**Kick-off memo: welding gantry with positioner**

A maker of conveyors welds its large steel frames by hand, turning them with the crane between seams. It needs a large robotic arc-welding gantry with a positioner that turns the frame. We expect to build 12 stations a year.

**The work**
- Frames are 3.2 m long and weigh up to 2,000 kg with their fixture. The centre of gravity lies up to 125 mm off the turning axis.
- No point of a frame lies more than 1.2 m from that axis. The floor is flat, without a pit.
- Each seam is turned uppermost before welding. It then lies 0.4 to 0.8 m above the axis and up to 0.8 m to either side, anywhere along the frame.
- Parts vary by up to 3 mm. The wire must still follow the seam within 1 mm.

**Pace**
- Half a turn of the loaded frame: 5 s at most.
- From one end of the frame to the other: 10 s at most.

**The site**
- Everything that stands on the floor fits a bay of 7.5 by 5.0 m.
- An overhead crane loads the frames from above. Nothing may stand higher than 5.3 m, and the space over the frame must be free during loading.
- The foundation is new, and steel can be cast into it where we ask.
- The air carries spatter, grinding dust and fume.

**What it connects to**
- 380 V three-phase supply and 6 bar air, at one end of the bay.
- The customer's MAG welding set and gas, also at that end: 350 A continuously, 1.2 mm wire.
- Tools with an ISO 9409-1-63-4-M6 interface, 8 kg in all.
- Fixtures held by M16 bolts.

**Safety**
- A stop button at the operator's place and one at the positioner must each stop all motion and the arc.

---

## What the frame asks of the room

A frame that swings 1.2 m over a flat floor needs its axis higher than that. I set it at 1,360 mm, which leaves 160 mm. The rail beside the work is 1,200 mm wide over its covers. Its centre stands 1,880 mm from the axis, so in plan the frame passes the covers with 80 mm to spare.

Both gaps are narrow enough to crush a person. Before release the station needs a fence inside the bay, with interlocked gates that stop all motion and the arc when opened, and the operator's panel and button post used from outside it. This need is missed: the model has no fence, and its panel and post stand where they are used from inside one. Still to be worked out are the fence's line, height and safe distances, the gates and their wiring, and the new places of panel and post. The station leaves 0.6 m of the bay each way for all of it.

The load cases are:

- **Turning:** 2,000 × 9.81 × 0.125 = 2,450 N m.
- **Each end of the frame:** half its weight, 9.8 kN.
- **Wrist:** 8 kg, taken 150 mm ahead of the flange.

## Over the work, then out of the crane's way

| Choice | Options | Verdict |
|---|---|---|
| Carrying the arm | Portal on two rails | Two 1.2 m rails, the 2.4 m swing and 80 mm each side take 4.96 m of the 5.0 m bay. No room is left for the operator. |
| | Fixed beam over the work | Stands in the crane's path for good |
| | **One travelling column with a boom** | One rail, and it drives clear |
| Height | Lift on the column | An extra axis for only 0.4 m of seam height |
| | **Fixed boom, hanging six-axis arm** | The arm covers that height itself |
| Turning | Headstock alone | 19.6 kN at 1.6 m puts 31 kN m on one bearing |
| | **Headstock and tailstock** | 9.8 kN at each end |

At the left end of its 4.5 m travel, the station's overhead parts end 720 mm short of the frame.

The arm hangs at 4,252 mm, with its shoulder axis at 3,802 mm. Take the worst seam: 0.4 m up, 0.8 m toward the column, at the far end. With the torch upright and the arm leaning back, the wrist is 1,875 mm from the shoulder axis, and the links reach 1,957 mm. Parked, the wire tip is 1.4 m from the turning axis, so the frame turns freely below it.

## A stiff column on a straight path

The column is two 300 × 500 × 12 tubes, stitched side by side. The boom is a 450 × 12 square tube. When the arm goes from hanging to level, it adds about 830 N m. The column then tilts by 830,000 × 3,830 / (210,000 × 1.29×10⁹) = 1.2×10⁻⁵ rad, or 0.03 mm at the arm.

The moving mass is about 3 t (estimate), with its centre some 340 mm ahead of the rail's middle. The guides stand at ±425 mm, so the front one carries nearly all: about 27 kN over three size 45 blocks.

I don't want to machine a 5.6 m weldment. The guides lie on ground bars instead, set true on jack screws, bedded in epoxy and bolted down. A ground datum bar aligns the front guide and the rack.

A 3 kW servo drives a 25:1 gearbox and a 30-tooth, module 3 pinion. At 2,000 rpm that gives 377 mm/s.

## Turning two tonnes from one end

A 3.7 kW servo, a 59:1 reducer and a 31-tooth pinion turn a slewing ring of 93 teeth, 177:1 in all. The frame itself turns the tailstock. Its 100 mm spindle sees 9.8 kN at 368 mm from the front bearing: 3.6 kN m, or 37 MPa.

The tables lie below the axis, so the empty tail faceplate hangs level.

## Axis by axis

| Axis | Needs | Rated / peak |
|---|---|---|
| Travel | 3 t to full speed in 0.3 s: 3.8 kN | 7.5 / 18 kN |
| J1 | Acceleration only | 370 / 815 N m |
| J2 | Up to about 650 N m at the worst seam (estimate) | 775 / 2,300 N m, to be held to 1,600 by the controller |
| J3 | About 210 N m, forearm level (estimate) | 385 / 850 N m |
| J4 | 29 N m, wrist bent across | 39 / 98 N m |
| J5 | 8 × 9.81 × 0.32 = 25, plus 4 for the wrist: 29 N m | 34 / 74 N m |
| J6 | 8 kg, 60 mm off axis: 4.7 N m | 16 / 34 N m |
| Positioner | 2,450 N m, plus about 110 for the two tables below the axis | 2,828 / 7,070 N m |

J1 to J3 use cycloidal reducers, for their shock load. J4 to J6 use strain wave units, which are light.

J4 and J6 have hollow motors, so the torch cable runs through them from the feeder behind the elbow to the torch. The J6 drive lies ahead of J5, and the cables cross that axis in an open fork. The price is a flange 170 mm from J5.

## Twelve a year: cut, weld, cast and turn

| Pieces | Material | Process and what it asks |
|---|---|---|
| Rail, column, boom, pedestals | S235 | Sawn tube and cut plate, welded; ground plates at the joints |
| Rail covers, tray, guards | DC01 | Laser-cut; bent or rolled where shaped |
| Arm base, turret | Cast iron | Sand-cast and milled; draft and 3 mm of stock |
| Upper arm, elbow, fork | A356 | As above, hollow round one core |
| Forearm tube, wrist housing | 6061-T6 | Turned; milled from a block |
| Tail housing, hollow shafts, tool flange | C45 | Turned, tight seats ground on the shafts |
| Head pinion, tail spindle | 42CrMo4 | Turned; teeth hobbed and hardened, journals ground |
| Motor caps; belt cover | PA12; ASA | Printed, no tooling |
| Insulator, guard tubes | Phenolic laminate | Turned or sawn |

Bought parts include motors, reducers, guides, rack, slewing ring, controller, torch, feeder and seam sensor.

## Current, wire and signals

A drag chain with five lanes serves the carriage. The arm's cables climb inside the column, turn over a round saddle into the boom and plug into the arm's base. The arm's own leads pass J1's 44 mm bore.

The wire conduit hangs from a spring balancer. Sprung brushes on both stocks return the welding current, so it bypasses the bearings.

## Building and reaching it again

1. Level the rail bed, bed the seats, then fit the guides and rack.
2. Add the carriage, drive, column and boom.
3. Build the arm on its turret, first the base, then the links outward, and hang it as one unit.
4. Set up the stocks, then cables and operator's panel.

The positioner's drive and brushes come out through rear hatches. The torch cable is drawn out forward.

## Check against the brief

| Target | Verdict |
|---|---|
| 2,000 kg, 125 mm off axis | Met: 2,560 of 2,828 N m with the tables |
| 3.2 m frames | Met: 3,524 mm between faceplates |
| 1.2 m swing, flat floor | Met: 160 mm to the floor, 80 mm to the covers in plan |
| All seams in reach | Met by geometry; collisions to be tested |
| Within 1 mm, parts varying 3 mm | To be tested; a laser sensor finds the seam |
| Half turn in 5 s | Met: 4.1 s, even with all mass at 1.2 m |
| Frame length in 10 s | Met: 8.8 s |
| 7.5 × 5.0 m bay | Missed: the station alone takes 6.9 × 4.4 m with the floor cables, but the fence, with panel and post outside it, has yet to be fitted in |
| 5.3 m height | Met: 4.79 m |
| Free space for the crane | Met: 720 mm clear |
| 8 kg tool | Met: J5 at 29 of 34 N m |
| ISO tool face, M16 fixtures | Met: four M6 on a 63 mm circle; 17.5 mm holes |
| 350 A continuously | Not shown: the torch is listed for 350 A and each brush for 400, without a duty cycle. Their makers must confirm it; heating to be tested |
| Stops | Buttons at post and headstock; to be tested |
| Spatter, dust and fume | Missed: guides and rack lie open from above, and the controller has bare louvres; covers and filters are still to be designed |
| Mains, air, gas and welding set at one end | Met: their lines all start at the floor duct's left end |
| Steel in the foundation | Open: the floor pads are welded to it, so the buyer needs its plan and loads |

The trade-offs, some still open:

- **Low reach.** The wire tip gets down to 1,273 mm, 8 mm short of the tables. Seams must be turned up.
- **J1's bearings.** J2's peak torque tilts them with 2,370 N m. They allow 1,764 in running and 3,528 in a hard stop, so the controller must hold J2 to 1,600 N m, a limit the model lacks. With the 70 that the arm's offset adds, they then see 1,670, plus the accelerating arm's push at the shoulder, 160 mm below J1's seat. That push must be worked out before release, and the limit lowered if the total passes 1,764. At 1,600, the worst seam still leaves J2 950 N m to accelerate with.
- **J2 held level.** The stretched arm needs about all of its continuous torque: 760 of 775 N m, on estimated weights. No seam asks for it; until the arm is weighed, it must not be held there.
- **Positioner backlash.** The 0.1 mm left at the ring's 232 mm radius becomes 0.5 mm at the farthest seam. That is half of the 1 mm allowed; the other errors have yet to be added up.
- **Cables limit J5** to about 130° either way. The controller must stop it there, where the model still allows 180°, and its software zones keep the arm off itself and the boom. Safety-rated ones must also keep it from reaching over the fence, and can only be set once the fence has its line.

design.py (build123d, millimetres) builds the pieces and their assembly, and ends with product, the parts list, where each made piece names the folder of its shop programs. Its other words: bodies: what moves as one, the first standing still; joins: how the copies of a body hold; joints: a tree, each at 0 in the pose drawn; stops: copies that meet at the end of a range; loops: pins that close a linkage; couples: gears, screws, belts and cables; springs: their two ends; cables: drawn only; order: each copy with the way it comes from, and how far; show: about six seconds of the product at work; stands: false if it is held, hung or bolted down; mounted: what a wall, door or bench holds; carries: the load of its use; yearly: how many are made in a year; spec: the ratings, loads, sizes and flows of such a product; drives: what moves each axis; tools: tool points with their payload. Part 1 of 7:

FILE: design.py
"""Arc welding station: floor rail, travelling column and boom, hanging six-axis arm, head and tail positioner, kiosk."""

import functools
import math
from bisect import bisect
from collections import defaultdict, namedtuple
from contextlib import contextmanager
from itertools import accumulate

from build123d import *


# ---------------------------------------------------------------- fits and allowances
PLAY, WIDE_PLAY = 0.04, 0.15  # off a spigot that slips into its bore, and off the largest ones
TIGHT, RING_TIGHT = 0.02, 0.012  # on the seats of roller and of ball bearings
PRESS, SHRINK = 0.035, 0.08  # on ground seats that carry torque: pressed cold, and shrunk on
SQUEEZE = 0.2  # on the rubber rim of a seal
LEAD_IN = 0.5
GRIND = 0.5  # off each face of a ground plate
STOCK = 3  # on the machined faces of a casting
DRAFT = math.tan(math.radians(1.5))
SHEET, PLATE, RIB_T = 2, 12, 20
GROUND_30, GROUND_40, GROUND_50 = (t - 2 * GRIND for t in (30, 40, 50))
PITCH = {3: 0.5, 4: 0.7, 5: 0.8, 6: 1, 8: 1.25, 10: 1.5, 12: 1.75, 14: 1, 16: 2, 20: 2.5, 22: 1, 24: 3, 32: 1.5}
TAP_DRILL = {3: 2.5, 4: 3.3, 5: 4.2, 6: 5, 8: 6.8, 10: 8.5, 12: 10.2, 14: 13, 16: 14, 20: 17.5, 24: 21}
CLEARANCE = {3: 3.4, 4: 4.5, 5: 5.5, 6: 6.6, 8: 9, 10: 11, 12: 13.5, 16: 17.5, 20: 22, 24: 25}
COUNTERBORE = {4: 8, 5: 10, 6: 11, 8: 15, 10: 20, 12: 20, 16: 26}

# ---------------------------------------------------------------- levelling feet
PAD_W, PAD_L, PAD_T, FOOT_W, FOOT_L, FOOT_T = 135, 130, 16, 120, 120, 16
FOOT_UNDER, FOOT_Z = 45, 19  # how far a foot reaches under its beam, and its height over the floor
JACK_X, ANCHOR_X, ANCHOR_Y, ANCHOR_L = -33, 33, -45, 70
FOOT_RIB_L, RAIL_RIB_H, STOCK_RIB_H = 65, 145, 85
FRAME_Z = FOOT_Z + FOOT_T

# ---------------------------------------------------------------- rail
RAIL_L, RAIL_W, RAIL_H = 5600, 1200, 410
BEAM_W, BEAM_H, BEAM_WALL, BEAM_L = 250, 200, 10, RAIL_L - 2 * PLATE
BEAM_TOP = FRAME_Z + BEAM_H
GUIDE_Y = 425
TIE, TIE_WALL, TIE_PITCH = 150, 6, 975
TIE_X = [RAIL_L / 2 + TIE_PITCH * (k - 2.5) for k in range(6)]
TIE_TOP = FRAME_Z + (BEAM_H + TIE) / 2
SEAT_W, SEAT_T, SEAT_OFFSET, BEDDING_T, DATUM_T = 150, 25 - GRIND, 25, 8.5, 6
SEAT_STATIONS, SEAT_PITCH, SEAT_SCREW_Y, SEAT_JACK_X = 8, 735, (365, 462), 30
SEAT_TOP = BEAM_TOP + BEDDING_T + SEAT_T
GUIDE_W, GUIDE_H, GUIDE_PITCH, GUIDE_SCREWS, GUIDE_L = 45, 38, 105, 53, 5565  # size 45 profile guide, ISO 12090-1
BLOCK_W, BLOCK_L, BLOCK_H, BLOCK_X = 120, 140, 60, (-340, 0, 340)
RACK_MODULE, RACK_TEETH, RACK_SIDE, RACK_X, RACK_Y = 3, 491, 29, 970, -322  # like the guides, it runs on through the buffers' stroke
RACK_SCREWS, RACK_SCREW_PITCH, RACK_SCREW_Y = 37, 125, -17
RACK_L = RACK_TEETH * math.pi * RACK_MODULE
COVERS, COVER_FOOT, COVER_LIP, COVER_SCREW_Y = 5, 115, 60, 505  # five lengths a side suit the brake
COVER_L, COVER_T, COVER_SCREW_PITCH = RAIL_L / COVERS, 3, 480
END_PLATE_H, END_PLATE_T = 275, 25  # it bears the drive's 18 kN on the buffer
END_PLATE_LOW = SEAT_TOP - FRAME_Z - 5  # beside the buffer: pinion and blocks pass over it as the rubber gives
BUFFER_D, BUFFER_L, BUFFER_Y, BUFFER_Z = 100, 100, -60, 260
SWITCH_X, SWITCH_Y = (60, 5540), 343
TRAVEL = (-210, 4290)
CHAIN_Y, CHAIN_W, CHAIN_H, CHAIN_PITCH, CHAIN_LINKS = 130, 150, 70, 100, 29
LANES, LANE_PITCH = (16, 16, 8, 14, 12), 22  # mains, welding current, gas, positioner motor and floor cable
CHAIN_CHEEK, CHAIN_PIN_D, CHAIN_FOOT_X = 6, 24, -65
CHAIN_SAG, CHAIN_PLAY = 0.25, (-0.5, 60)  # degrees a pin in the upper run, and between a link's stops: the run carries itself on them
TRAY_W, TRAY_H, TRAY_L, TRAY_X = 180, 45, 1240, 3230
DUCT_W, DUCT_H, DUCT_L, DUCT_X, DUCT_Y = 150, 90, 6600, -650, -790
DUCT_LIP, DUCT_JOINT_X = 15, (-380, 700, 3300)

# ---------------------------------------------------------------- carriage, column and boom; x from the column's middle
COLUMN_X = 680
CARRIAGE_X, CARRIAGE_W = (-450, 730), 1000
BLOCK_SEAT, BLOCK_FLOAT = 3, 2  # milled after welding: the front blocks lie against a shoulder, the rear ones stand off theirs
CARRIAGE_Z = SEAT_TOP + BLOCK_H - BLOCK_SEAT
CARRIAGE_TOP = CARRIAGE_Z + GROUND_40
STRIKER = 110
STRIKER_X = (PLATE + BUFFER_L - TRAVEL[0] - COLUMN_X, RAIL_L - PLATE - BUFFER_L - TRAVEL[1] - COLUMN_X)
PINION_TEETH, GEARBOX_RATIO, GEARBOX_L, GEARBOX_PILOT, GEARBOX_PCD = 30, 25, 165, 130, 165  # size 142 planetary gearbox
PINION_BORE, PINION_L, PINION_KEY_W, PINION_KEY_R = 38, 42, 10, 22  # DIN 6885 key
DRIVE_X, DRIVE_Y = 565, RACK_Y + RACK_MODULE * PINION_TEETH / 2
DRIVE_PLATE, DRIVE_PLATE_T, DRIVE_BOLT, DRIVE_SLOT = 234, 20, 99, 4
WELL, WELL_WALL, WELL_CORNER, WELL_DEPTH, WELL_FLOOR = 146, 12, 10, 37, 15  # sinks the gearbox through the carriage, to 43 over the mesh
WASHER = {6: (6.4, 17, 3), 10: (10.5, 28, 4), 12: (13, 35, 5)}  # DIN 6340, hardened
JACK_BLOCK, JACK_GAP = 40, 15
HOOD_X, HOOD_Y, HOOD_H, HOOD_FOOT = (432, 712), (-410, -70), 430, 25
POST_X, POST_W, POST_H, POST_L = 660, 100, 80, 160  # carries the chain's moving end
COLUMN_W, COLUMN_D, COLUMN_L = 600, 500, 3830
COLUMN_FOOT_W, COLUMN_FOOT_D = 840, 900
COLUMN_Z = CARRIAGE_TOP + GROUND_40
COLUMN_TOP = COLUMN_Z + COLUMN_L
GUSSET_X, FOOT_GUSSET, HEAD_GUSSET = 172, (190, 510), (430, 330)
PORT_D, PORT_Z, BLANK_D, BLANK_Z, SIDE_PORT_Z = 50, 1270, 130, 1200, 170  # from the tubes' lower ends
HEAD_W, HEAD_Y = 760, (-700, 350)
BOOM, BOOM_Y = 450, (-2388, 250)
BOOM_Z = COLUMN_TOP + 2 * GROUND_30
BOOM_RIB_Y, BOOM_RIB_H, BOOM_PORT_Y = (-688, -175, 205), (110, 215), -1850
SADDLE_D, SADDLE_WALL, SADDLE_Y, SADDLE_Z = 100, 4, -82, 90  # the cables turn over it into the boom, and are tied to it
BOOM_HAND_HOLE, BOOM_COVER_D = 90, 140  # on top, over the side ports
SIDE_ARM, SIDE_ARM_X, SIDE_ARM_Y, EYE_X = 50, (90, 710), -880, 450
SPOOL_D, SPOOL_W, SPOOL_DROP, SPOOL_OUT, SPOOL_MOUTH, WIRE_PORT_Y = 340, 130, 140, 230, 90, -790  # behind the column
HOSE_EYE_Y, HOSE_EYE_Z, TOP_EYE_Y = -2200, 90, -2360
ARM_Y, ARM_PAD_W, ARM_PAD_D = -2160, 380, 400
ARM_Z = BOOM_Z - GROUND_40
SHELF_L, SHELF_W, SHELF_LIP, SHELF_T, SHELF_TOP, SHELF_GAP = 585, 660, 58, 4, 705, 55
SHELF_BACK_W, BRACKET_H, BRACKET_Y = 440, 260, 200
CONTROLLER_L, CONTROLLER_W, CONTROLLER_H = 570, 600, 515

# ---------------------------------------------------------------- positioner; x from a pedestal's face toward the work
HEAD_X, TAIL_X, STOCK_Y, AXIS_Z = 1590, 5410, -1880, 1360
SKID, SKID_WALL, SKID_X, SKID_Y = 100, 6, (-510, 230), 325
STOCK_FEET_X, CROSS_X = (-425, -160, 105), (-440, 140)
SOLE_X, SOLE_W, SOLE_BAR_W, SOLE_BAR_T = (-515, 65), 640, 70, 20
SOLE_BOLT_X, SOLE_BOLT_Y = (-480, -225, 30), 293
SOLE_Z = FRAME_Z + SKID + SOLE_BAR_T
PEDESTAL, PEDESTAL_Z, PEDESTAL_TOP, SLOPE_X, SLOPE_Z = 450, SOLE_Z + GROUND_30, 1640, -235, 1245
INNER_W, BEARING_PLATE_Z = PEDESTAL - 2 * PLATE, 880
HATCH, HATCH_COVER, HATCH_SCREW, HATCH_Z, CABLE_PORT_Z = 310, 370, 172, 1040, 290
SIGHT_X, SIGHT_Z, SIGHT_D, SIGHT_COVER, SIGHT_SCREW = -160, 1370, 70, 112, 44
SLOT_Z, SLOT_L, SLOT_W, SPARE_SCREW, SPARE_Z = 980, 115, 60, 69, 1155
NAME_PLATE, NAME_X, NAME_Z = (160, 105), -345, 1150
RING_MODULE, RING_TEETH, HEAD_PINION_TEETH = 5, 93, 31  # slewing ring 011.25.355
RING_D, RING_BORE, RING_RACE, RING_H, RING_STEP, RING_FACE = 448, 262, 355, 70, 10, 46
RING_OUTER_PCD, RING_INNER_PCD, RING_SCREWS = 412, 298, 12
MESH_SET, MESH_SLOT = 0.55, 2  # the drive slides in an upright slot, and is jacked in until 0.1 of backlash is left
PINION_DROP = RING_MODULE * (RING_TEETH + HEAD_PINION_TEETH) / 2 - MESH_SET
CARTRIDGE_D, CARTRIDGE_FLANGE, CARTRIDGE_PCD = 200, 260, 230  # drive adapter and tail housing
ADAPTER_X = -15
TAIL_FLANGE_T, TAIL_NOSE, TAIL_L = 25, 40, 180
SPINDLE_D, TAIL_BEARING_D, TAIL_BEARING_W, TAIL_BEARING_X = 100, 150, 32, (-6, -180)  # ISO 355 bearings 32020
TAIL_SEAL_D, TAIL_SEAL_W, SPINDLE_FLANGE_X, SPINDLE_PCD, LOCKNUT_M, SPINDLE_END = 120, 12, 45, 160, 95, -205
TAIL_CAP_H, TAIL_CAP_PCD = 35, 174
HUB_D, HUB_RECESS, HUB_LIFT_PCD = 500, 4, 270
FACEPLATE, FACEPLATE_CORNER, FACEPLATE_PCD = 530, 135, 370
TABLE_L, TABLE_T, TABLE_DROP = 275, 25, 95
UPPER_RIB, UPPER_RIB_Y, LOWER_RIB, LOWER_RIB_Y = (65, 215), (-122, 122), (255, 135), (-190, 0, 190)
LUG_L, LUG_W, LUG_X = 70, 40, 190
GUARD_D, GUARD_L, GUARD_BOX_W, GUARD_DROP, GUARD_PCD = 550, 90, 240, 420, 490
BRUSH_D, BRUSH_L, BRUSH_RISE = 32, 35, (90, 175)  # headstock, tailstock
HOLDER_D, HOLDER_FLANGE, HOLDER_FLANGE_T, HOLDER_NOSE = 44, 74, 8, 62
HAND_HOLE_D, HAND_HOLE_DROP = 110, 25  # to the grease nipples of the slewing ring
ENTRY = {"motor": (14, -8, 14), "return": (-14, -8, 14), "floor": (0, 0, 12), "near limit": (-4, -16, 5), "far limit": (4, -16, 5), "light": (10, 14, 6),
         "kiosk": (0, 17, 6), "buttons": (-10, 14, 6), "air": (17, 6, 6), "welding set": (-17, 6, 6)}  # across, up and size in a pedestal's port
LIGHT_AT, CLEANER_AT, TAIL_EYE_AT = (-155, 170), (-125, 90), (-60, -170)
SIDE_PLUG_AT, SIDE_PLUG_D, BAND_HOLES, BAND_HOLE_PITCH = (-145, 1485), 24, 10, 30

# ---------------------------------------------------------------- drives; z runs from the mounting face toward the output
Servo = namedtuple("Servo", "name side length pilot spigot pcd screw shaft shaft_l draw watts grams")
SERVO_90 = Servo("1 kW servo", 90, 165, 80, 5, 100, 6, 14, 30, 5, 1000, 5300)
SERVO_130 = Servo("2.5 kW servo", 130, 185, 110, 5, 145, 8, 19, 45, 6, 2500, 9600)
SERVO_TRAVEL = Servo("3 kW servo", 180, 230, 114.3, 3.2, 200, 12, 35, 70, 12, 3000, 22000)
SERVO_HEAD = Servo("3.7 kW servo", 180, 270, 114.3, 3.2, 200, 12, 35, 70, 12, 3700, 27000)
SERVO_60 = Servo("200 W servo", 60, 105, 50, 3, 70, 5, 11, 30, 4, 200, 1300)
Reducer = namedtuple("Reducer", "name kind ratio d pilot spigot flange length case out_d out bore grams")  # case, out: (circle, count, thread)
# J1's bearings allow 1764 N m of tilt, and 3528 in a hard stop: the level arm puts 830 on them, J2's peak torque 2370.
J1_GEAR = Reducer("J1", "hollow cycloidal reducer 50C", 32.5, 222, 182, 22, 20, 46, (204, 8, 8), 146, (120, 8, 10), 44, 14600)
J2_GEAR = Reducer("J2", "cycloidal reducer 100N", 121, 190, 160, 25, 15, 40, (175, 12, 8), 128, (100, 12, 10), 35, 13900)
J3_GEAR = Reducer("J3", "cycloidal reducer 42N", 121, 159, 132, 24, 15, 38, (146, 12, 6), 104, (80, 10, 8), 28, 6300)
# J4's crossed rollers allow 580 N m of tilt in running and 3600 static: the loaded forearm puts 210 on them, 500 in a 0.3 s start, 720 in a hard stop.
J4_GEAR = Reducer("J4", "hollow strain wave reducer 32", 50, 142, 118, 15, 14, 30, (132, 12, 5), 96, (68, 12, 6), 38, 3100)
J5_GEAR = Reducer("J5", "strain wave reducer 20", 80, 96, 76, 6, 8, 26, (86, 8, 4), 60, (46, 6, 4), 14, 900)
J6_GEAR = Reducer("J6", "hollow strain wave reducer 20", 50, 92, 74, 15, 8, 24, (84, 8, 4), 60, (50, 6, 4), 23, 900)
HEAD_GEAR = J2_GEAR._replace(name="Head", ratio=59, bore=52)
MOTOR_GAP = {"J2": 45, "J3": 42, "Head": 55}  # from a reducer's mounting face back to its motor's
O_RING, GROOVE_DEPTH, GROOVE_W = 2, 1.6, 2.7  # round the spigots of reducers and motors, squeezed 20%
PLUG_M, PLUG_SUNK = 8, 2  # grease inlet and outlet of each cycloidal reducer
RECESS = 3  # every link is piloted this deep on its reducer's output
Hollow = namedtuple("Hollow", "gear stator rotor shaft bearing bearing_d brake length watts grams")
J4_DRIVE = Hollow(J4_GEAR, 100, 62, 45, "6809", 58, 90, 160, 450, 850)
J6_DRIVE = Hollow(J6_GEAR, 70, 44, 30, "6806", 42, 62, 100, 200, 380)
STATOR_Z, BEARING_Z, BRAKE_Z, ENCODER_Z, SHAFT_Z = (-44, -18), (-56, -49), (-80, -60), (-92, -80), (-90, 11)
SHAFT_WALL, NOSE_BEARING_Z, WAVE_CAM_D = 3, 4, 48
RETAINER_T, RETAINER_NIP = 3, 0.1  # the rear bearing stands this far out of its seat, so that the retainer clamps it
GUARD_TUBE_GAP, GUARD_TUBE_WALL, GUARD_TUBE_END, BOND = 1, 1.5, -100, 0.1  # keeps the cables off the motor's shaft
MOUTH_T, MOUTH_END = 3, -108

# ---------------------------------------------------------------- arm, as if it stood upright: x ahead, z from its base outward
SHOULDER_X, SHOULDER_Z, UPPER_ARM_L, ELBOW_RISE, FOREARM_L, FLANGE_X = 75, 450, 840, 195, 1100, 170  # the flange stands ahead of a J6 drive in the wrist
POSE = {"J1": 0, "J2": -63, "J3": 61, "J4": 0, "J5": -88, "J6": 0}
LIMITS = {"J1": (-170, 170), "J2": (-90, 145), "J3": (-265, 190), "J4": (-190, 190), "J5": (-180, 180), "J6": (-450, 450)}
BASE_SIDE, BASE_T, BASE_BOLT, BASE_WALL, BASE_DECK = 340, 22, 148, 12, 25
BASE_BOX_H, BASE_NECK_R = 165, 116
BASE_PLAN = [(148, 106, 16), (85, 122, 20), (-75, 92, 50), (-75, -92, 50), (85, -122, 20), (148, -106, 16)]  # corner circles
PANEL_W, PANEL_H, PANEL_T, PANEL_Y, PANEL_Z, WINDOW_W, WINDOW_H = 160, 112, 3, -136, 96, 130, 84
BOARD_W, BOARD_H, BOARD_T, BOARD_RISE, STANDOFF_L = 110, 38, 1.6, 20, 10
SOCKET_M, SOCKET_PITCH, BUTTON_M, RING_NUT_H = 32, 42, 22, 6
LEAD_SOCKET_M, LEAD_SOCKET_T, LEAD_PLUG_L = 14, 4, 36
BOARD_INLET_X, BOARD_OUTLET_X, BOARD_OUTLET_PITCH = -46, 15, 12.5
TURRET_Z, DECK_Z, DECK_R, CHAMBER_H = 290, 352, 116, 50
BASE_H = TURRET_Z - J1_GEAR.length + RECESS
J1_MODULE, J1_WHEEL_TEETH, J1_PINION_TEETH, J1_TUBE_D, J1_SEAL_D, J1_SEAL_W = 1.5, 100, 28, 50, 62, 7
J1_HUB_D, J1_HUB_Z, J1_BEARING_D, J1_BEARING_W, J1_CIRCLIP = 78, (-46, -23), 65, 7, (47, 56, 2)  # two bearings 6810 and a DIN 471 ring
J1_MOTOR_X = -J1_MODULE * (J1_WHEEL_TEETH + J1_PINION_TEETH) / 2
Drum = namedtuple("Drum", "gear servo corners face rim pocket cap screws")  # the casting round a motor, along y
SHOULDER_DRUM = Drum(J2_GEAR, SERVO_130, [(34, 38, 70), (-30, 38, 70), (-30, -38, 70), (34, -38, 70)], -85, 90, 176, 73, (69, 73))
ELBOW_DRUM = Drum(J3_GEAR, SERVO_90, [(16, 16, 70), (-16, 16, 70), (-16, -16, 70), (16, -16, 70)], -87, 60, 144, 80, (57, 57))
CAP_WALL = 3
UPPER_ARM_Y = SHOULDER_DRUM.face - J2_GEAR.length + RECESS
UPPER_ARM_MID, UPPER_ARM_WALL, HUB_FLOOR = 36, 11, 21
UPPER_ARM_ROWS = [(*row, 4, UPPER_ARM_MID) for row in (
    (-104, -104, 104, 4, 96), (10, -104, 104, 4, 102), (130, -82, 106, 6, 118), (280, -52, 112, 7, 124), (440, -40, 110, 7, 120),
    (600, -48, 98, 6, 104), (730, -70, 87, 5, 84), (830, -82, 82, 4, 70), (922, -82, 82, 4, 66))]
UPPER_ARM_ENDS = dict(start=(104, "z"), end=(82, "z"))
Hub = namedtuple("Hub", "gear x boss top window")
HUBS = (Hub(J2_GEAR, 0, 156, 112, 124), Hub(J3_GEAR, UPPER_ARM_L, 130, 78, 100))
CLIP_Z, CLIP_RISE, CLIP_D, CLIP_GRIP = (124.5, 100), 34, 46, 14  # the rings that hold the dress pack
HARNESS_PORTS, HARNESS_PORT_D, LEAD_PORT_D, HARNESS_GRIP, LID_T = ((210, 22), (640, 20)), 40, 20, 20, 3
CABLE_BOSS_X, CABLE_BOSS_D, CABLE_BOSS_TOP = -8, 58, 550  # on the turret's back
LOAD_RING_T = 5
BARREL_X, BARREL_R, BARREL_NOSE_R, NECK_W, NECK_WALL = 90, 64, 75, 100, 12
FEEDER_L, FEEDER_W, FEEDER_H, FEEDER_PLATE, FEEDER_PLATE_T = 170, 104, 110, 140, 5
SPACER_L, SPACER_AT, SPACER_THREAD = 110, 58, 15
TUBE_X, TUBE_FLANGE, TUBE_FLANGE_T, TUBE_D, TUBE_BORE, TUBE_PCD = (142, 635), 124, 12, (96, 86), 70, 110
TUBE_SPIGOT = 80
FORK_L = FOREARM_L - TUBE_X[1]
FORK_ROWS = [(-10, -63, 63, -63, 63, 2), (20, -64, 64, -63, 63, 2), (62, -74, 74, -62, 63, 2.8), (112, -85, 85, -62, 66, 4),
             (185, -85, 85, -62, 66, 4), (275, -85, 85, -58, 58, 4), (FORK_L - 10, -85, 85, -58, 58, 4), (FORK_L + 58, -85, 85, -58, 58, 4)]
FORK_ROOM = [(24, -46, 46, -46, 46, 2), (62, -52, 52, -51, 52, 2.8), (112, -52, 52, -52, 56, 5), (185, -52, 52, -52, 56, 5), (263, -52, 52, -49, 49, 5)]
FORK_W, FORK_GAP, FORK_ROOT, FORK_PORT_D, FORK_PORT_Z = 124, 100, 275, 50, -18
BELT_CENTRES, BELT_SLANT, PULLEY_D, BELT_W, BELT_Y = 257.5, 3, 37, 9, 83  # HTD 5M, 24 teeth, 635 long
J5_MOTOR_AT = (FORK_L - BELT_CENTRES * math.cos(math.radians(BELT_SLANT)), BELT_CENTRES * math.sin(math.radians(BELT_SLANT)))
J5_PLATE, J5_PLATE_T, J5_WINDOW = (100, 66), 4, 68
BELT_COVER_X, BELT_COVER_H = 157, 40
BELT_COVER_PLAN = [(FORK_L, 0, 53), (BELT_COVER_X, 35, 20), (BELT_COVER_X, -30, 20)]
WRIST_W, WRIST_CORNER, WRIST_X = 94, 10, 132
EAR_L, EAR_T, EAR_BEVEL, WRIST_LID_T = 40, 12, 24, 4  # the J6 drive lies ahead of J5, and the cables cross that axis between two ears
TRUNNION_D, TRUNNION_BEARING_D, TRUNNION_BEARING_W, TRUNNION_SPIGOT, TRUNNION_FLANGE, TRUNNION_FLANGE_T = 45, 58, 7, 60, 84, 6
TOOL_FLANGE_D, TOOL_PCD, TOOL_PILOT, TOOL_PILOT_L, TOOL_PIN = 80, 63, 40, 6, 6  # ISO 9409-1-63-4-M6
INSULATOR_D, INSULATOR_BORE, INSULATOR_T, INSERT_L, SENSOR_BRACKET_T = 90, 20, 30, 10, 4
TORCH_FLANGE_D, TORCH_PCD, TORCH_PILOT, TORCH_CABLE_D = 84, 72, 30, 16
TOOL_FLANGE_T = FLANGE_X - WRIST_X - J6_GEAR.length + RECESS
SENSOR_REACH, SENSOR_TILT, SENSOR = 105, 12, (60, 125, 45)
TORCH_MOUNT_L, TORCH_HANDLE_L, TORCH_NECK_L, TORCH_BEND, TORCH_NOZZLE_L = 84, 100, 90, 22, 85

# ---------------------------------------------------------------- kiosk and button post; x from the kiosk's front
KIOSK_AT, KIOSK_W, KIOSK_D, KIOSK_BACK = (-380, -2590), 520, 98, 255
KIOSK_KNEE, KIOSK_LEAN, KIOSK_HEAD_L, KIOSK_HEAD_T, KIOSK_SEAM = 1085, 40, 460, 80, 985
KNEE_R, CREST_H = 100, 60
PRINTER_Z, CASE_Z = (755, 950), (615, 690)
SCREEN, DRAWER, DRAWER_Z = (430, 290), (420, 56), 885
DOOR, DOOR_Z, PRESS_NUT_HOLE = (360, 380), 340, 5.4
BUTTON_POST_AT, BUTTON_POST, BUTTON_POST_H, BUTTON_FOOT = (-490, -3530), 50, 835, 260
BUTTON_BOX, BUTTON_Y, STOP_Y = (100, 80, 400), (-150, -85, -20, 45), 140


# ================================================================ places, outlines and features
X, Y, Z = Vector(1, 0, 0), Vector(0, 1, 0), Vector(0, 0, 1)
BOTH = (-1, 1)
ON_FLOOR = (Align.CENTER, Align.CENTER, Align.MIN)
CUT, PLAIN = Mode.SUBTRACT, True
FLIP = Rot(180, 0, 0)


def frame(origin, z, x):
    return Location(Plane(origin, x_dir=x, z_dir=z))


def upright(origin, x, thickness=0):
    """The place of a plate that stands on its edge along x; with its thickness, it is centred on the origin."""
    return frame(origin, x.cross(Z), x) * Pos(0, 0, -thickness / 2)


def point(place, *at):
    return (place * Pos(Vector(*at))).position


def heading(place, way=Z):
    return point(place, way) - place.position


def polar(radius, degrees):
    return radius * math.cos(math.radians(degrees)), radius * math.sin(math.radians(degrees))


def circle_of(pcd, count, z=0, start=None):
    start = 180 / count if start is None else start
    return [Vector(*polar(pcd / 2, start + 360 * k / count), z) for k in range(count)]


def grid(xs, ys, z=0):
    return [Vector(x, y, z) for x in xs for y in ys]


def either(half, middle=0):
    return middle - half, middle + half


def row(pitch, count, middle=0):
    return [middle + pitch * (k - (count - 1) / 2) for k in range(count)]


def outline(corners):
    """A face through corners (x, y) or (x, y, radius)."""
    spots, runs = [Vector(c[0], c[1]) for c in corners], []
    for k, corner in enumerate(corners):
        at, radius = spots[k], corner[2] if len(corner) > 2 else 0
        back, on = (spots[k - 1] - at).normalized(), (spots[(k + 1) % len(spots)] - at).normalized()
        half = math.radians(back.get_angle(on)) / 2
        reach = radius / math.tan(half)
        runs.append([at + back * reach, at + (back + on).normalized() * (radius / math.sin(half) - radius), at + on * reach] if radius else [at])
    return closed(runs)


def closed(runs):
    """A face from single points and three-point arcs, joined by straight lines."""
    edges = []
    for run, following in zip(runs, runs[1:] + runs[:1]):
        edges += [Edge.make_three_point_arc(*run)] if len(run) == 3 else []
        edges += [Edge.make_line(run[-1], following[0])] if (run[-1] - following[0]).length > 1e-6 else []
    face = Face(Wire(edges))
    return face if face.normal_at().Z > 0 else -face


def hull(circles, inset=0):
    """The face that a band encloses round circles (x, y, radius), listed anticlockwise."""
    leave = [math.degrees(math.atan2(b[1] - a[1], b[0] - a[0]) - math.acos((a[2] - b[2]) / math.dist(a[:2], b[:2])))
             for a, b in zip(circles, circles[1:] + circles[:1])]
    return closed([[Vector(x, y) + Vector(*polar(r - inset, leave[k - 1] + (leave[k] - leave[k - 1]) % 360 * f)) for f in (0, 0.5, 1)]
                   for k, (x, y, r) in enumerate(circles)])


def oblong(xs, ys, radius=0):
    return outline([(xs[0], ys[0], radius), (xs[1], ys[0], radius), (xs[1], ys[1], radius), (xs[0], ys[1], radius)])


def beside(path, distance):
    """The corners of a line that runs this far to the left of a path."""
    spots = [Vector(*p) for p in path]
    normals = [Z.cross(b - a).normalized() for a, b in zip(spots, spots[1:])]
    return [tuple(at + (m + n) * (distance / (1 + m.dot(n))))[:2] for at, m, n in zip(spots, normals[:1] + normals, normals + normals[-1:])]


def bend_radius(thickness):
    return 1.5 * thickness


def folded(path, thickness, radii=None):
    """The section of a bent sheet that lies to the left of a path."""
    spots, radii = [Vector(*p) for p in path], radii or [bend_radius(thickness)] * (len(path) - 2)
    left = [(b - a).cross(c - b).Z > 0 for a, b, c in zip(spots, spots[1:], spots[2:])]
    near = [0, *(inner + thickness * turn for inner, turn in zip(radii, left)), 0]
    far = [0, *(inner + thickness * (not turn) for inner, turn in zip(radii, left)), 0]
    return outline([(*p, r) for p, r in zip(path, near)] + [(*p, r) for p, r in zip(beside(path, thickness), far)][::-1])


def backlash(module):
    return 0.05 * module


def gear_outline(module, teeth):
    """Involute teeth of 20 degrees, the first one on +x."""
    pitch, pressure = module * teeth / 2, math.radians(20)
    base, root, tip = pitch * math.cos(pressure), pitch - 1.25 * module, pitch + module

    def half(radius):
        roll, fillet = math.acos(min(base / radius, 1)), 0.12 * module / radius * (radius < base)
        return math.degrees((math.pi * module / 2 - backlash(module)) / (2 * pitch) + math.tan(pressure) - pressure - math.tan(roll) + roll + fillet)

    low = max(base, root)
    flank = [(low, (2 * low + pitch) / 3, pitch), (pitch, (pitch + tip) / 2, tip)]
    flank = [(root,)] * (root < base) + flank
    tooth = [[(r, -half(r)) for r in run] for run in flank] + [[(r, half(r)) for r in run[::-1]] for run in flank[::-1]]
    return closed([[Vector(*polar(r, a + 360 * k / teeth)) for r, a in run] for k in range(teeth) for run in tooth])


def slab(face, z0, z1, at=Location(), mode=Mode.ADD):
    extrude(at * Pos(0, 0, z0) * face, amount=z1 - z0, dir=heading(at), mode=mode)


def block(xs, ys, zs, radius=0, at=Location(), mode=Mode.ADD):
    slab(oblong(xs, ys, radius), *zs, at, mode)


def rod(d, z0, z1, at=Location(), mode=Mode.ADD):
    slab(Face(Wire.make_circle(d / 2)), z0, z1, at, mode)


def turned(profile, at=Location(), mode=Mode.ADD):
    """Revolves corners (diameter, z) or (diameter, z, radius) about z."""
    revolve(at * Rot(90, 0, 0) * outline([(c[0] / 2, *c[1:]) for c in profile]), Axis(at.position, heading(at)), mode=mode)


def groove(root, outside, span):
    turned([(root, span[0]), (outside, span[0]), (outside, span[1]), (root, span[1])], mode=CUT)


def tapered(circles, stations, at=Location(), mode=Mode.ADD):
    """Lofts a hull through stations (z, inset)."""
    loft([at * Pos(0, 0, z) * hull(circles, inset) for z, inset in stations], ruled=True, mode=mode)


def trim_with_draft(along, pull, low, high, reach=700):
    """Trims a casting to lie between two faces that fall away from the parting."""
    fall = min(reach * DRAFT, (high - low) / 3)
    side = fall / DRAFT
    wedge = outline([(low, 0), (low + fall, -side), (high - fall, -side), (high, 0), (high - fall, side), (low + fall, side)])
    slab(wedge, -reach, reach, frame((0, 0, 0), along.cross(pull), along), Mode.INTERSECT)


class Holes(namedtuple("Holes", "points d depth way thread screw sink reamed sink_d", defaults=(-Z, 0, 0, 0, False, 0))):
    """Like holes: their mouths, drill, depth and direction; the depth of a thread or counterbore, and the screw that it is for."""

    def at(self, place):
        return self._replace(points=[point(place, p) for p in self.points], way=heading(place, self.way))


class Bore(namedtuple("Bore", "place steps")):
    """A stepped bore below the xy plane of its place: steps of (diameter, depth), the widest first. One marked PLAIN is only a clearance, and has no lead-in."""


def clear(points, screw, depth, way=-Z, sink=0, sink_d=0):
    return Holes(points, CLEARANCE[screw], depth, way, screw=screw, sink=sink, sink_d=sink_d or COUNTERBORE.get(screw))


def tapped(points, screw, depth, way=-Z):
    return Holes(points, TAP_DRILL[screw], depth, way, depth, screw)


def blind(points, screw, depth, way=-Z):
    return Holes(points, TAP_DRILL[screw], depth + 3 * PITCH[screw], way, depth, screw)


def reamed(points, d, depth, way=-Z):
    return Holes(points, d, depth, way, reamed=True)


def drill(*patterns):
    for holes in patterns:
        cuts = [(holes.d, holes.depth)] * (holes.depth > holes.thread) + [(holes.screw, holes.thread), (holes.sink_d, holes.sink)]
        with Locations(*[Plane(p, z_dir=holes.way) for p in holes.points]):
            for d, depth in cuts:
                if depth:
                    Cylinder(d / 2, depth, align=ON_FLOOR, mode=CUT)


def drill_point(holes):
    """The cone that a twist drill leaves, where another hole runs on from it."""
    for p in holes.points:
        turned([(0, 0), (holes.d, 0), (0, 0.3 * holes.d)], Plane(p + holes.way * holes.depth, z_dir=holes.way).location, CUT)


def bore(*bores):
    for place, steps in bores:
        profile, top = [(0, 0)], 0
        for d, depth, *plain in steps:
            profile += [(d, -top), (d, -depth)] if plain else [(d + 2 * LEAD_IN, -top), (d, -top - LEAD_IN), (d, -depth)]
            top = depth
        turned(profile + [(0, -top)], place, CUT)


def plate(face, thickness, *patterns):
    with BuildPart() as piece:
        slab(face, 0, thickness)
        drill(*patterns)
    return piece.part


def disc(d, thickness, *patterns):
    return plate(Face(Wire.make_circle(d / 2)), thickness, *patterns)


def gusset(length, height, thickness, nose=20, clip=15):
    """A triangular rib with blunt tips; its corner is clipped to clear the weld behind it."""
    return plate(outline([(clip, 0), (length, 0), (length, nose), (nose, height), (0, height), (0, clip)]), thickness)


def box_tube(w, h, wall, length, *patterns, plane=Plane.YZ):
    with BuildPart() as piece:
        with BuildSketch(plane):
            RectangleRounded(w, h, 2 * wall)
            RectangleRounded(w - 2 * wall, h - 2 * wall, wall, mode=CUT)
        extrude(amount=length)
        drill(*patterns)
    return piece.part


def bent_sheet(path, thickness, width, *patterns):
    with BuildPart() as piece:
        slab(folded(path, thickness), *either(width / 2))
        drill(*patterns)
    return piece.part


def round_piece(profile, *patterns):
    with BuildPart() as piece:
        turned(profile)
        drill(*patterns)
    return piece.part


def sleeve(inside, outside, z0, z1, *patterns):
    return round_piece([(inside, z0), (outside, z0), (outside, z1), (inside, z1)], *patterns)


def chamfered(profile, size=LEAD_IN):
    """An anticlockwise profile of (diameter, z) with a lead-in on every square outer edge."""
    spots, out = [Vector(c[0] / 2, c[1]) for c in profile], []
    for k, at in enumerate(spots):
        back, on = spots[k - 1] - at, spots[(k + 1) % len(spots)] - at
        cut = min(size, 0.6 * back.length, 0.6 * on.length)
        if at.X > 0 and on.cross(back).Z > 0 and abs(back.dot(on)) < 1e-6:
            out += [(2 * p.X, p.Y) for p in (at + back.normalized() * cut, at + on.normalized() * cut)]
        else:
            out.append(profile[k])
    return out


def section(x, y0, y1, z0, z1, n, mid, slope, side):
    """The outline across X at x: y0 to y1 wide at height mid, z0 to z1 high. n: 2 an ellipse, 3 full, 6 nearly square; (above, below) if they differ. Both halves lean in from mid by slope, the draft."""
    y, half, edges = (y0 + y1) / 2, (y1 - y0) / 2, []
    for high, power in zip((z1 - mid, z0 - mid), n if isinstance(n, tuple) else (n, n)):
        if abs(high) < 1e-6:
            edges.append(Edge.make_line((x, y1, mid), (x, y0, mid)))
            continue
        lean = min(slope * abs(high), 0.6 * half)
        turns = [k * math.pi / 400 for k in range(401)]
        rise = [abs(math.sin(t)) ** (2 / power) if 0 < k < 400 else 0 for k, t in enumerate(turns)]
        fine = [Vector(x, y + (half - lean * r) * math.copysign(abs(math.cos(t)) ** (2 / power), math.cos(t)), mid + high * r) for t, r in zip(turns, rise)]
        run = [0, *accumulate((b - a).length for a, b in zip(fine, fine[1:]))]
        spots = [(bisect(run, s := run[-1] * k / 12) - 1, s) for k in range(1, 12)]
        points = [fine[0], *(fine[i] + (fine[i + 1] - fine[i]) * ((s - run[i]) / (run[i + 1] - run[i])) for i, s in spots), fine[-1]]
        ways = [Vector(0, -lean, way * high).normalized() * (run[-1] / 12) for way in (1, -1)]
        edges.append(Edge.make_spline(points, ways, parameters=list(range(13)), scale=False))
    return Wire([edges[side < 0], Edge.make_line((x, y0, mid), (x, y1, mid))] if side else edges)


def rounded(s, depth, how):
    """Rows that close the end s over depth: a "dome", a barrel about "y" or "z" (which narrows at its tip, for draft), or "flat" with an edge of that radius."""
    x, y0, y1, z0, z1, n, mid = s
    y, out = (y0 + y1) / 2, []
    for f in (0.12, 0.2, 0.3, 0.4, 0.5, 0.6, 0.7, 0.8, 0.87, 0.93, 0.97, 0.99, 1):
        fy, fz = {"dome": (f, f), "y": (1, f), "z": (f, 1 - (1 - f) ** 4 * 1.3), "flat": (1, 1)}[how]
        edge = abs(depth) * (1 - f) * (how == "flat")
        out.append((x + depth * (1 - math.sqrt(1 - f * f)), y + (y0 - y) * fy + edge, y + (y1 - y) * fy - edge, mid + (z0 - mid) * fz + edge,
                    mid + (z1 - mid) * fz - edge, n, mid))
    return out


def even(rows):
    """Rows at even steps, on curves that pass through the given ones and never overshoot them: a loft through uneven sections bulges."""
    flat = [(*r[:5], *(r[5] if isinstance(r[5], tuple) else (r[5], r[5])), r[6]) for r in rows]
    steps = [math.hypot(b[0] - a[0], max(abs(v - u) for u, v in zip(a[1:5], b[1:5]))) for a, b in zip(flat, flat[1:])]
    rates = [[(v - u) / h for u, v in zip(a, b)] for a, b, h in zip(flat, flat[1:], steps)]
    slopes = [rates[0], *([2 * p * q / (p + q) if p * q > 0 else 0 for p, q in zip(a, b)] for a, b in zip(rates, rates[1:])), rates[-1]]
    out, count = [], min(max(round(sum(steps) / 15), 20), 40)
    for i in range(count):
        s, k = i * sum(steps) / (count - 1), 0
        while k < len(steps) - 1 and s > steps[k]:
            s, k = s - steps[k], k + 1
        t, h = s / steps[k], steps[k]
        r = [(1 + 2 * t) * (1 - t) ** 2 * a + t * (1 - t) ** 2 * h * p + t * t * (3 - 2 * t) * b + t * t * (t - 1) * h * q
             for a, b, p, q in zip(flat[k], flat[k + 1], slopes[k], slopes[k + 1])]
        out.append((*r[:5], (r[5], r[6]), r[7]))
    return out


def laid(rows, wall, start, end, past):
    rows = [(*r[:5], r[5] if len(r) > 5 else 2.5, r[6] if len(r) > 6 else (r[3] + r[4]) / 2) for r in rows]
    if wall:
        slope = lambda k, i: (rows[min(k + 1, len(rows) - 1)][i] - rows[max(k - 1, 0)][i]) / (rows[min(k + 1, len(rows) - 1)][0] - rows[max(k - 1, 0)][0])
        rows = [(r[0], *(r[i] + wall * math.hypot(1, slope(k, i)) * (1 if i % 2 else -1) for i in range(1, 5)), *r[5:]) for k, r in enumerate(rows)]
    for way, how in ((1, start), (-1, end)):
        first, rest = (rows[0], rows[1:]) if way > 0 else (rows[-1], rows[-2::-1])
        first = (first[0] + way * (wall if how else -past * bool(wall)), *first[1:])
        rows = ((rounded(first, way * max(how[0] - wall, 1), how[1]) if how else [first]) + rest)[::way]
    return even(rows)


def body(rows, wall=0.0, start=None, end=None, side=0, past=1.0, draft=1.5, at=Plane.XY):
    """A smooth solid along X through rows (x, y0, y1, z0, z1, n, mid); n and mid may be left off; mid = z0 (a flat bottom) is for solid bodies with square or dome ends only.
    start, end: (depth, "dome", "y", "z" or "flat") closes that end inside the first or last x, round or with an edge radius, and the next row lies further in than depth; None cuts it square and leaves it open.
    With wall: the room inside, which runs past an open end. side: 1 or -1 gives only what lies above or below mid; a room then reaches 1 past it, so that a half shell is the one less the other. at: where X, Y and Z lie."""
    rows = [(*r[:6], r[6] - side * bool(wall)) for r in laid(rows, wall, start, end, past)]
    near = [(rows[max(k - 1, 0)], rows[min(k + 1, len(rows) - 1)]) for k in range(len(rows))]
    steep = [min(math.hypot(1, max(abs(b[1] - a[1]), abs(b[2] - a[2])) / (b[0] - a[0])), 4) for a, b in near]
    return Solid.make_loft([at * section(*r, math.tan(math.radians(draft)) * s, side) for r, s in zip(rows, steep)])


# ================================================================ levelling feet
PAD_HOLE = tapped([Vector(ANCHOR_X, ANCHOR_Y, PAD_T)], 16, PAD_T)  # the pad is welded on site to steel cast into the foundation
FOOT_HOLES = [tapped([Vector(JACK_X, ANCHOR_Y, FOOT_T)], 16, FOOT_T), clear([Vector(ANCHOR_X, ANCHOR_Y, FOOT_T)], 16, FOOT_T)]


def make_floor_pad():
    return plate(oblong(either(PAD_W / 2), (FOOT_UNDER - PAD_L, FOOT_UNDER)), PAD_T, PAD_HOLE)


def make_foot():
    return plate(oblong(either(FOOT_W / 2), (FOOT_UNDER - FOOT_L, FOOT_UNDER)), FOOT_T, *FOOT_HOLES)


def make_rail_foot_rib():
    return gusset(FOOT_RIB_L, RAIL_RIB_H, PLATE)


def make_stock_foot_rib():
    return gusset(FOOT_RIB_L, STOCK_RIB_H, PLATE, nose=15, clip=12)


# ================================================================ rail
GUIDE_HOLES = clear(grid(row(GUIDE_PITCH, GUIDE_SCREWS), [0], GUIDE_H), 12, GUIDE_H, sink=17)
BLOCK_THREADS = tapped(grid(either(40), either(50), BLOCK_H), 12, 22)
RACK_HOLES = clear(grid(row(RACK_SCREW_PITCH, RACK_SCREWS, RACK_L / 2), [RACK_SCREW_Y], RACK_SIDE), 8, RACK_SIDE, sink=9)
SWITCH_HOLES = clear(grid(either(28), [0], 8), 5, 8)
SEAT_Y = GUIDE_Y - SEAT_OFFSET
SEAT_X = row(SEAT_PITCH, SEAT_STATIONS)
SEAT_SCREWS = {side: clear(grid(SEAT_X, [side * (y - SEAT_Y) for y in SEAT_SCREW_Y], SEAT_T), 8, SEAT_T) for side in BOTH}
SEAT_JACKS = {side: tapped(SEAT_SCREWS[side].points, 8, SEAT_T).at(Pos(SEAT_JACK_X, 0)) for side in BOTH}
DATUM_Y = (GUIDE_W / 2 - SEAT_OFFSET, RACK_Y + RACK_MODULE - RACK_SIDE + SEAT_Y)
DATUM_SCREWS = clear(grid(SEAT_X, [sum(DATUM_Y) / 2], DATUM_T), 8, DATUM_T).at(Pos(-SEAT_JACK_X, 0))
DATUM_HOLES = [DATUM_SCREWS, Holes(grid(SEAT_X, [SEAT_Y - SEAT_SCREW_Y[0]], DATUM_T), COUNTERBORE[8], DATUM_T)]
FRONT_SEAT_HOLES = [tapped(grid([p.X for p in GUIDE_HOLES.points], [-SEAT_OFFSET], SEAT_T), 12, SEAT_T), SEAT_SCREWS[-1], SEAT_JACKS[-1],
                    tapped(grid([p.X + RACK_X - RAIL_L / 2 for p in RACK_HOLES.points], [RACK_Y + RACK_SCREW_Y + SEAT_Y], SEAT_T), 8, SEAT_T),
                    tapped([Vector(p.X, p.Y, SEAT_T) for p in DATUM_SCREWS.points], 8, SEAT_T)]
REAR_SEAT_HOLES = [tapped(grid([p.X for p in GUIDE_HOLES.points], [SEAT_OFFSET], SEAT_T), 12, SEAT_T), SEAT_SCREWS[1], SEAT_JACKS[1],
                   blind(grid([x + p.X - RAIL_L / 2 for x in SWITCH_X for p in SWITCH_HOLES.points], [SWITCH_Y - SEAT_Y], SEAT_T), 5, 12)]
BEAM_SEAT_THREADS = tapped(grid(row(SEAT_PITCH, SEAT_STATIONS, BEAM_L / 2), [GUIDE_Y - y for y in SEAT_SCREW_Y], BEAM_H / 2), 8, BEAM_WALL)
BEAM_HOLES = tapped(grid([x for middle in row(COVER_L, COVERS, BEAM_L / 2) for x in row(COVER_SCREW_PITCH, 3, middle)], [GUIDE_Y - COVER_SCREW_Y],
                         BEAM_H / 2), 6, BEAM_WALL)
TIE_L = 2 * GUIDE_Y - BEAM_W
TIE_VENT = Holes([Vector(TIE_L / 2, 0, -TIE / 2)], 8, TIE_WALL, Z)
CHAIN_SCREW_Y = either(45)
CHAIN_TIE_HOLES = [TIE_VENT, tapped(grid([TIE_L / 2 + CHAIN_Y + y for y in CHAIN_SCREW_Y], [0], TIE / 2), 6, TIE_WALL)]
COVER_PATH = [(COVER_LIP, RAIL_H - BEAM_TOP), (0, RAIL_H - BEAM_TOP), (0, 0), (COVER_FOOT, 0)]
COVER_HOLES = clear([Vector(RAIL_W / 2 - COVER_SCREW_Y, COVER_T, z) for z in row(COVER_SCREW_PITCH, 3)], 6, COVER_T, -Y)
BUFFER_THREAD = tapped([Vector(BUFFER_Y, BUFFER_Z - FRAME_Z, END_PLATE_T)], 12, END_PLATE_T)
RAIL_EARTH = tapped([Vector(-250, 60)], 8, END_PLATE_T, Z)
TRAY_PATH = [(-TRAY_W / 2, TRAY_H), (-TRAY_W / 2, 0), (TRAY_W / 2, 0), (TRAY_W / 2, TRAY_H)]
TRAY_HOLES = clear([Vector(y, SHEET, TIE_X[3] - TRAY_X - TRAY_L / 2) for y in CHAIN_SCREW_Y], 6, SHEET, -Y)
CHAIN_ENDS = [Vector(x - CHAIN_FOOT_X, CHAIN_Y, z + CHAIN_H / 2) for x, z in ((TIE_X[3], TIE_TOP + SHEET), (COLUMN_X + POST_X, CARRIAGE_TOP + POST_H))]
LANE_Y = row(LANE_PITCH, len(LANES))
CHAIN_HOLES = clear(grid([CHAIN_FOOT_X], CHAIN_SCREW_Y, 8 - CHAIN_H / 2), 6, 8)
DUCT_PORT_X, DUCT_INLET_X, DUCT_INLET_Z = (HEAD_X - 650, TAIL_X + 480), row(-40, 7, 2950), 20
DUCT_LANE_Y = row(17, 7)
DUCT_PORTS = [Holes([Vector(x - DUCT_X, -DUCT_W / 2, 0) for x in DUCT_PORT_X], 70, 1.5, Y),
              Holes([Vector(x - DUCT_X, DUCT_W / 2, DUCT_INLET_Z - DUCT_H / 2) for x in DUCT_INLET_X], 25, 1.5, -Y)]


def make_rail_beam():
    return box_tube(BEAM_W, BEAM_H, BEAM_WALL, BEAM_L, BEAM_HOLES, BEAM_SEAT_THREADS)


def make_cross_tie():
    return box_tube(TIE, TIE, TIE_WALL, TIE_L, TIE_VENT)


def make_chain_tie():
    return box_tube(TIE, TIE, TIE_WALL, TIE_L, *CHAIN_TIE_HOLES)


def make_bedding():
    ways = [Holes([Vector(p.X, p.Y) for p in holes.points], CLEARANCE[8], BEDDING_T, Z) for holes in (SEAT_SCREWS[1], SEAT_JACKS[1])]
    return plate(oblong(either(BEAM_L / 2), either(SEAT_W / 2)), BEDDING_T, *ways)


def make_front_guide_seat():
    return plate(oblong(either(BEAM_L / 2), either(SEAT_W / 2)), SEAT_T, *FRONT_SEAT_HOLES)


def make_datum_bar():
    """It is set straight by laser; the front guide lies against one ground edge and the rack against the other."""
    return plate(oblong(either(GUIDE_L / 2), DATUM_Y), DATUM_T, *DATUM_HOLES)


def make_rear_guide_seat():
    return plate(oblong(either(BEAM_L / 2), either(SEAT_W / 2)), SEAT_T, *REAR_SEAT_HOLES)


def make_rail_end_plate():
    half, (left, right), sill = GUIDE_Y + BEAM_W / 2 + 10, either(TRAY_W / 2 + 5, CHAIN_Y), TIE_TOP - FRAME_Z
    face = outline([(-half, -10, 5), (half, -10, 5), (half, BEAM_H - 2, 5), (GUIDE_Y + 50, BEAM_H - 2, 5), (GUIDE_Y + 50, END_PLATE_LOW, 5),
                    (right, END_PLATE_LOW, 5), (right, sill, 5), (left, sill, 5), (left, END_PLATE_H, 5),
                    (BUFFER_Y - BUFFER_D, END_PLATE_H, 5), (BUFFER_Y - BUFFER_D, END_PLATE_LOW, 5),
                    (-GUIDE_Y - 50, END_PLATE_LOW, 5), (-GUIDE_Y - 50, BEAM_H - 2, 5), (-half, BEAM_H - 2, 5)])
    return plate(face, END_PLATE_T, BUFFER_THREAD, RAIL_EARTH)


def make_rail_cover():
    return bent_sheet(COVER_PATH, COVER_T, COVER_L - 1, COVER_HOLES)


def make_chain_tray():
    return bent_sheet(TRAY_PATH, SHEET, TRAY_L, TRAY_HOLES)


def guide_section(gap=0):
    half = [(GUIDE_W / 2, 0), (GUIDE_W / 2, 12), (16, 18), (16, 23), (GUIDE_W / 2, 29), (GUIDE_W / 2, 34), (18, GUIDE_H)]
    half = [(y + gap, z + gap * (z > 30)) for y, z in half]
    return outline(half + [(-y, z) for y, z in half[::-1]])


def make_guide():
    with BuildPart() as guide:
        slab(guide_section(), *either(GUIDE_L / 2), Plane.YZ.location)
        drill(GUIDE_HOLES)
    return guide.part


def make_guide_block():
    with BuildPart() as runner:
        block(either(BLOCK_L / 2), either(43), (10, BLOCK_H - 2))  # with its end seals and scrapers
        block(either(50), either(BLOCK_W / 2), (BLOCK_H - BLOCK_THREADS.depth, BLOCK_H))
        rod(8, BLOCK_L / 2, BLOCK_L / 2 + 12, frame((0, 0, 49), X, Y))  # grease nipple
        slab(guide_section(PLAY), *either(BLOCK_L), Plane.YZ.location, CUT)
        drill(BLOCK_THREADS)
    return runner.part

def make_rack():
    step, slope, root = math.pi * RACK_MODULE, math.tan(math.radians(20)), -1.25 * RACK_MODULE
    flank = [(step / 4 - backlash(RACK_MODULE) / 2 - y * slope, y) for y in (root, RACK_MODULE)]
    tooth = [(-x, y) for x, y in flank] + flank[::-1]
    teeth = [(step * (k + 0.5) + x, y) for k in range(RACK_TEETH) for x, y in tooth]
    back = RACK_MODULE - RACK_SIDE
    return plate(Face(Wire.make_polygon([(0, back), (RACK_L, back), (RACK_L, root), *teeth[::-1], (0, root)])), RACK_SIDE, RACK_HOLES)


def make_buffer():
    return round_piece([(0, -END_PLATE_T), (12, -END_PLATE_T), (12, 0), (BUFFER_D, 0), (BUFFER_D, BUFFER_L, 15), (0, BUFFER_L)])


def make_limit_switch():
    with BuildPart() as switch:
        block(either(35), either(16), (0, 8), 3)
        block(either(20), either(16), (8, CARRIAGE_Z - SEAT_TOP - 5), 3)
        drill(SWITCH_HOLES)
    return switch.part


def chain_headings(travel=0):
    """Each link's direction in degrees: level in the tray, round the loop, then sagging toward the carriage."""
    reach, laid, bend = CHAIN_ENDS[1] - CHAIN_ENDS[0] + X * travel, 0, CHAIN_PLAY[1]
    for _ in range(200):
        headings = [min(max(k - laid, 0) * bend, 180 + CHAIN_SAG * (CHAIN_LINKS - 1 - k)) for k in range(CHAIN_LINKS)]
        x, z = map(sum, zip(*(polar(CHAIN_PITCH, a) for a in headings)))
        laid, bend = laid + (reach.X - x) / (2 * CHAIN_PITCH), bend * (z / reach.Z) ** 0.25
    return headings


def chain_bends(travel=0):
    headings = chain_headings(travel)
    return [b - a for a, b in zip([0, *headings], headings)]


def chain_cheeks(start, end, pins, outer):
    """One of a link's two side plates, for the caller to mirror: the inner link carries the pins, the outer one has the eyes."""
    inside = CHAIN_W / 2 - (CHAIN_CHEEK if outer else 2 * CHAIN_CHEEK + 0.3)
    slab(hull([(start, 0, CHAIN_H / 2 - 0.5), (end, 0, CHAIN_H / 2 - 0.5)]), inside, inside + CHAIN_CHEEK, Plane.XZ.location)
    for x in pins:
        rod(CHAIN_PIN_D + 0.2 * outer, inside, CHAIN_W / 2 + 1.5, Plane.XZ.location * Pos(x, 0), CUT if outer else Mode.ADD)
    return inside


def make_chain_link(outer):
    with BuildPart() as link:
        inside = chain_cheeks(0, CHAIN_PITCH, (0, CHAIN_PITCH), outer)
        mirror(about=Plane.XZ)
        for z in either(CHAIN_H / 2 - 4):  # cross bars
            block(either(12, CHAIN_PITCH / 2), either(inside), either(3, z))
    return link.part


def make_chain_bracket():
    with BuildPart() as bracket:
        inside = chain_cheeks(CHAIN_FOOT_X, 0, [0], True)
        mirror(about=Plane.XZ)
        block(either(20, CHAIN_FOOT_X), either(inside + 1), (-CHAIN_H / 2, CHAIN_HOLES.depth - CHAIN_H / 2))
        drill(CHAIN_HOLES)
    return bracket.part


def make_chain_clamp():
    ways = [Holes([Vector(CHAIN_FOOT_X - 20, y, 0)], d + 0.2, 10, -X) for d, y in zip(LANES, LANE_Y)]
    with BuildPart() as clamp:
        block(either(5, CHAIN_FOOT_X - 25), either(CHAIN_W / 2 - CHAIN_CHEEK), either(16))
        drill(*ways)
    return clamp.part


def make_floor_duct():
    with BuildPart() as duct:  # drawn in one with its clip-on lid and its fishplates
        add(box_tube(DUCT_W, DUCT_H, 1.5, DUCT_L))
        for side in BOTH:
            wall = upright((0, side * (DUCT_W / 2 - 1), 0), -X * side)
            block(sorted((0, -side * DUCT_L)), (DUCT_H / 2 - DUCT_LIP, DUCT_H / 2 - 3), (0, 2), at=wall)
            for x in DUCT_JOINT_X:
                block(either(80, side * (DUCT_X - x)), either(25, -8), (0, 3), 4, wall)
                for bolt in row(40, 4, side * (DUCT_X - x)):
                    rod(13, 3, 6, wall * Pos(bolt, -8))
        drill(*DUCT_PORTS, *[port._replace(d=port.d + 18, way=-port.way) for port in DUCT_PORTS])
    return duct.part


# ================================================================ servo motors and reducers
def servo_flange(servo):
    return round(servo.side / 10) + 1


def servo_holes(servo):
    """The smallest motor's flange is tapped; the others have plain holes."""
    if servo is SERVO_60:
        return tapped(circle_of(servo.pcd, 4), servo.screw, servo_flange(servo))
    return clear(circle_of(servo.pcd, 4, -servo_flange(servo)), servo.screw, servo_flange(servo), Z)


def servo_seat(servo, depth):
    return blind(circle_of(servo.pcd, 4), servo.screw, depth, Z)
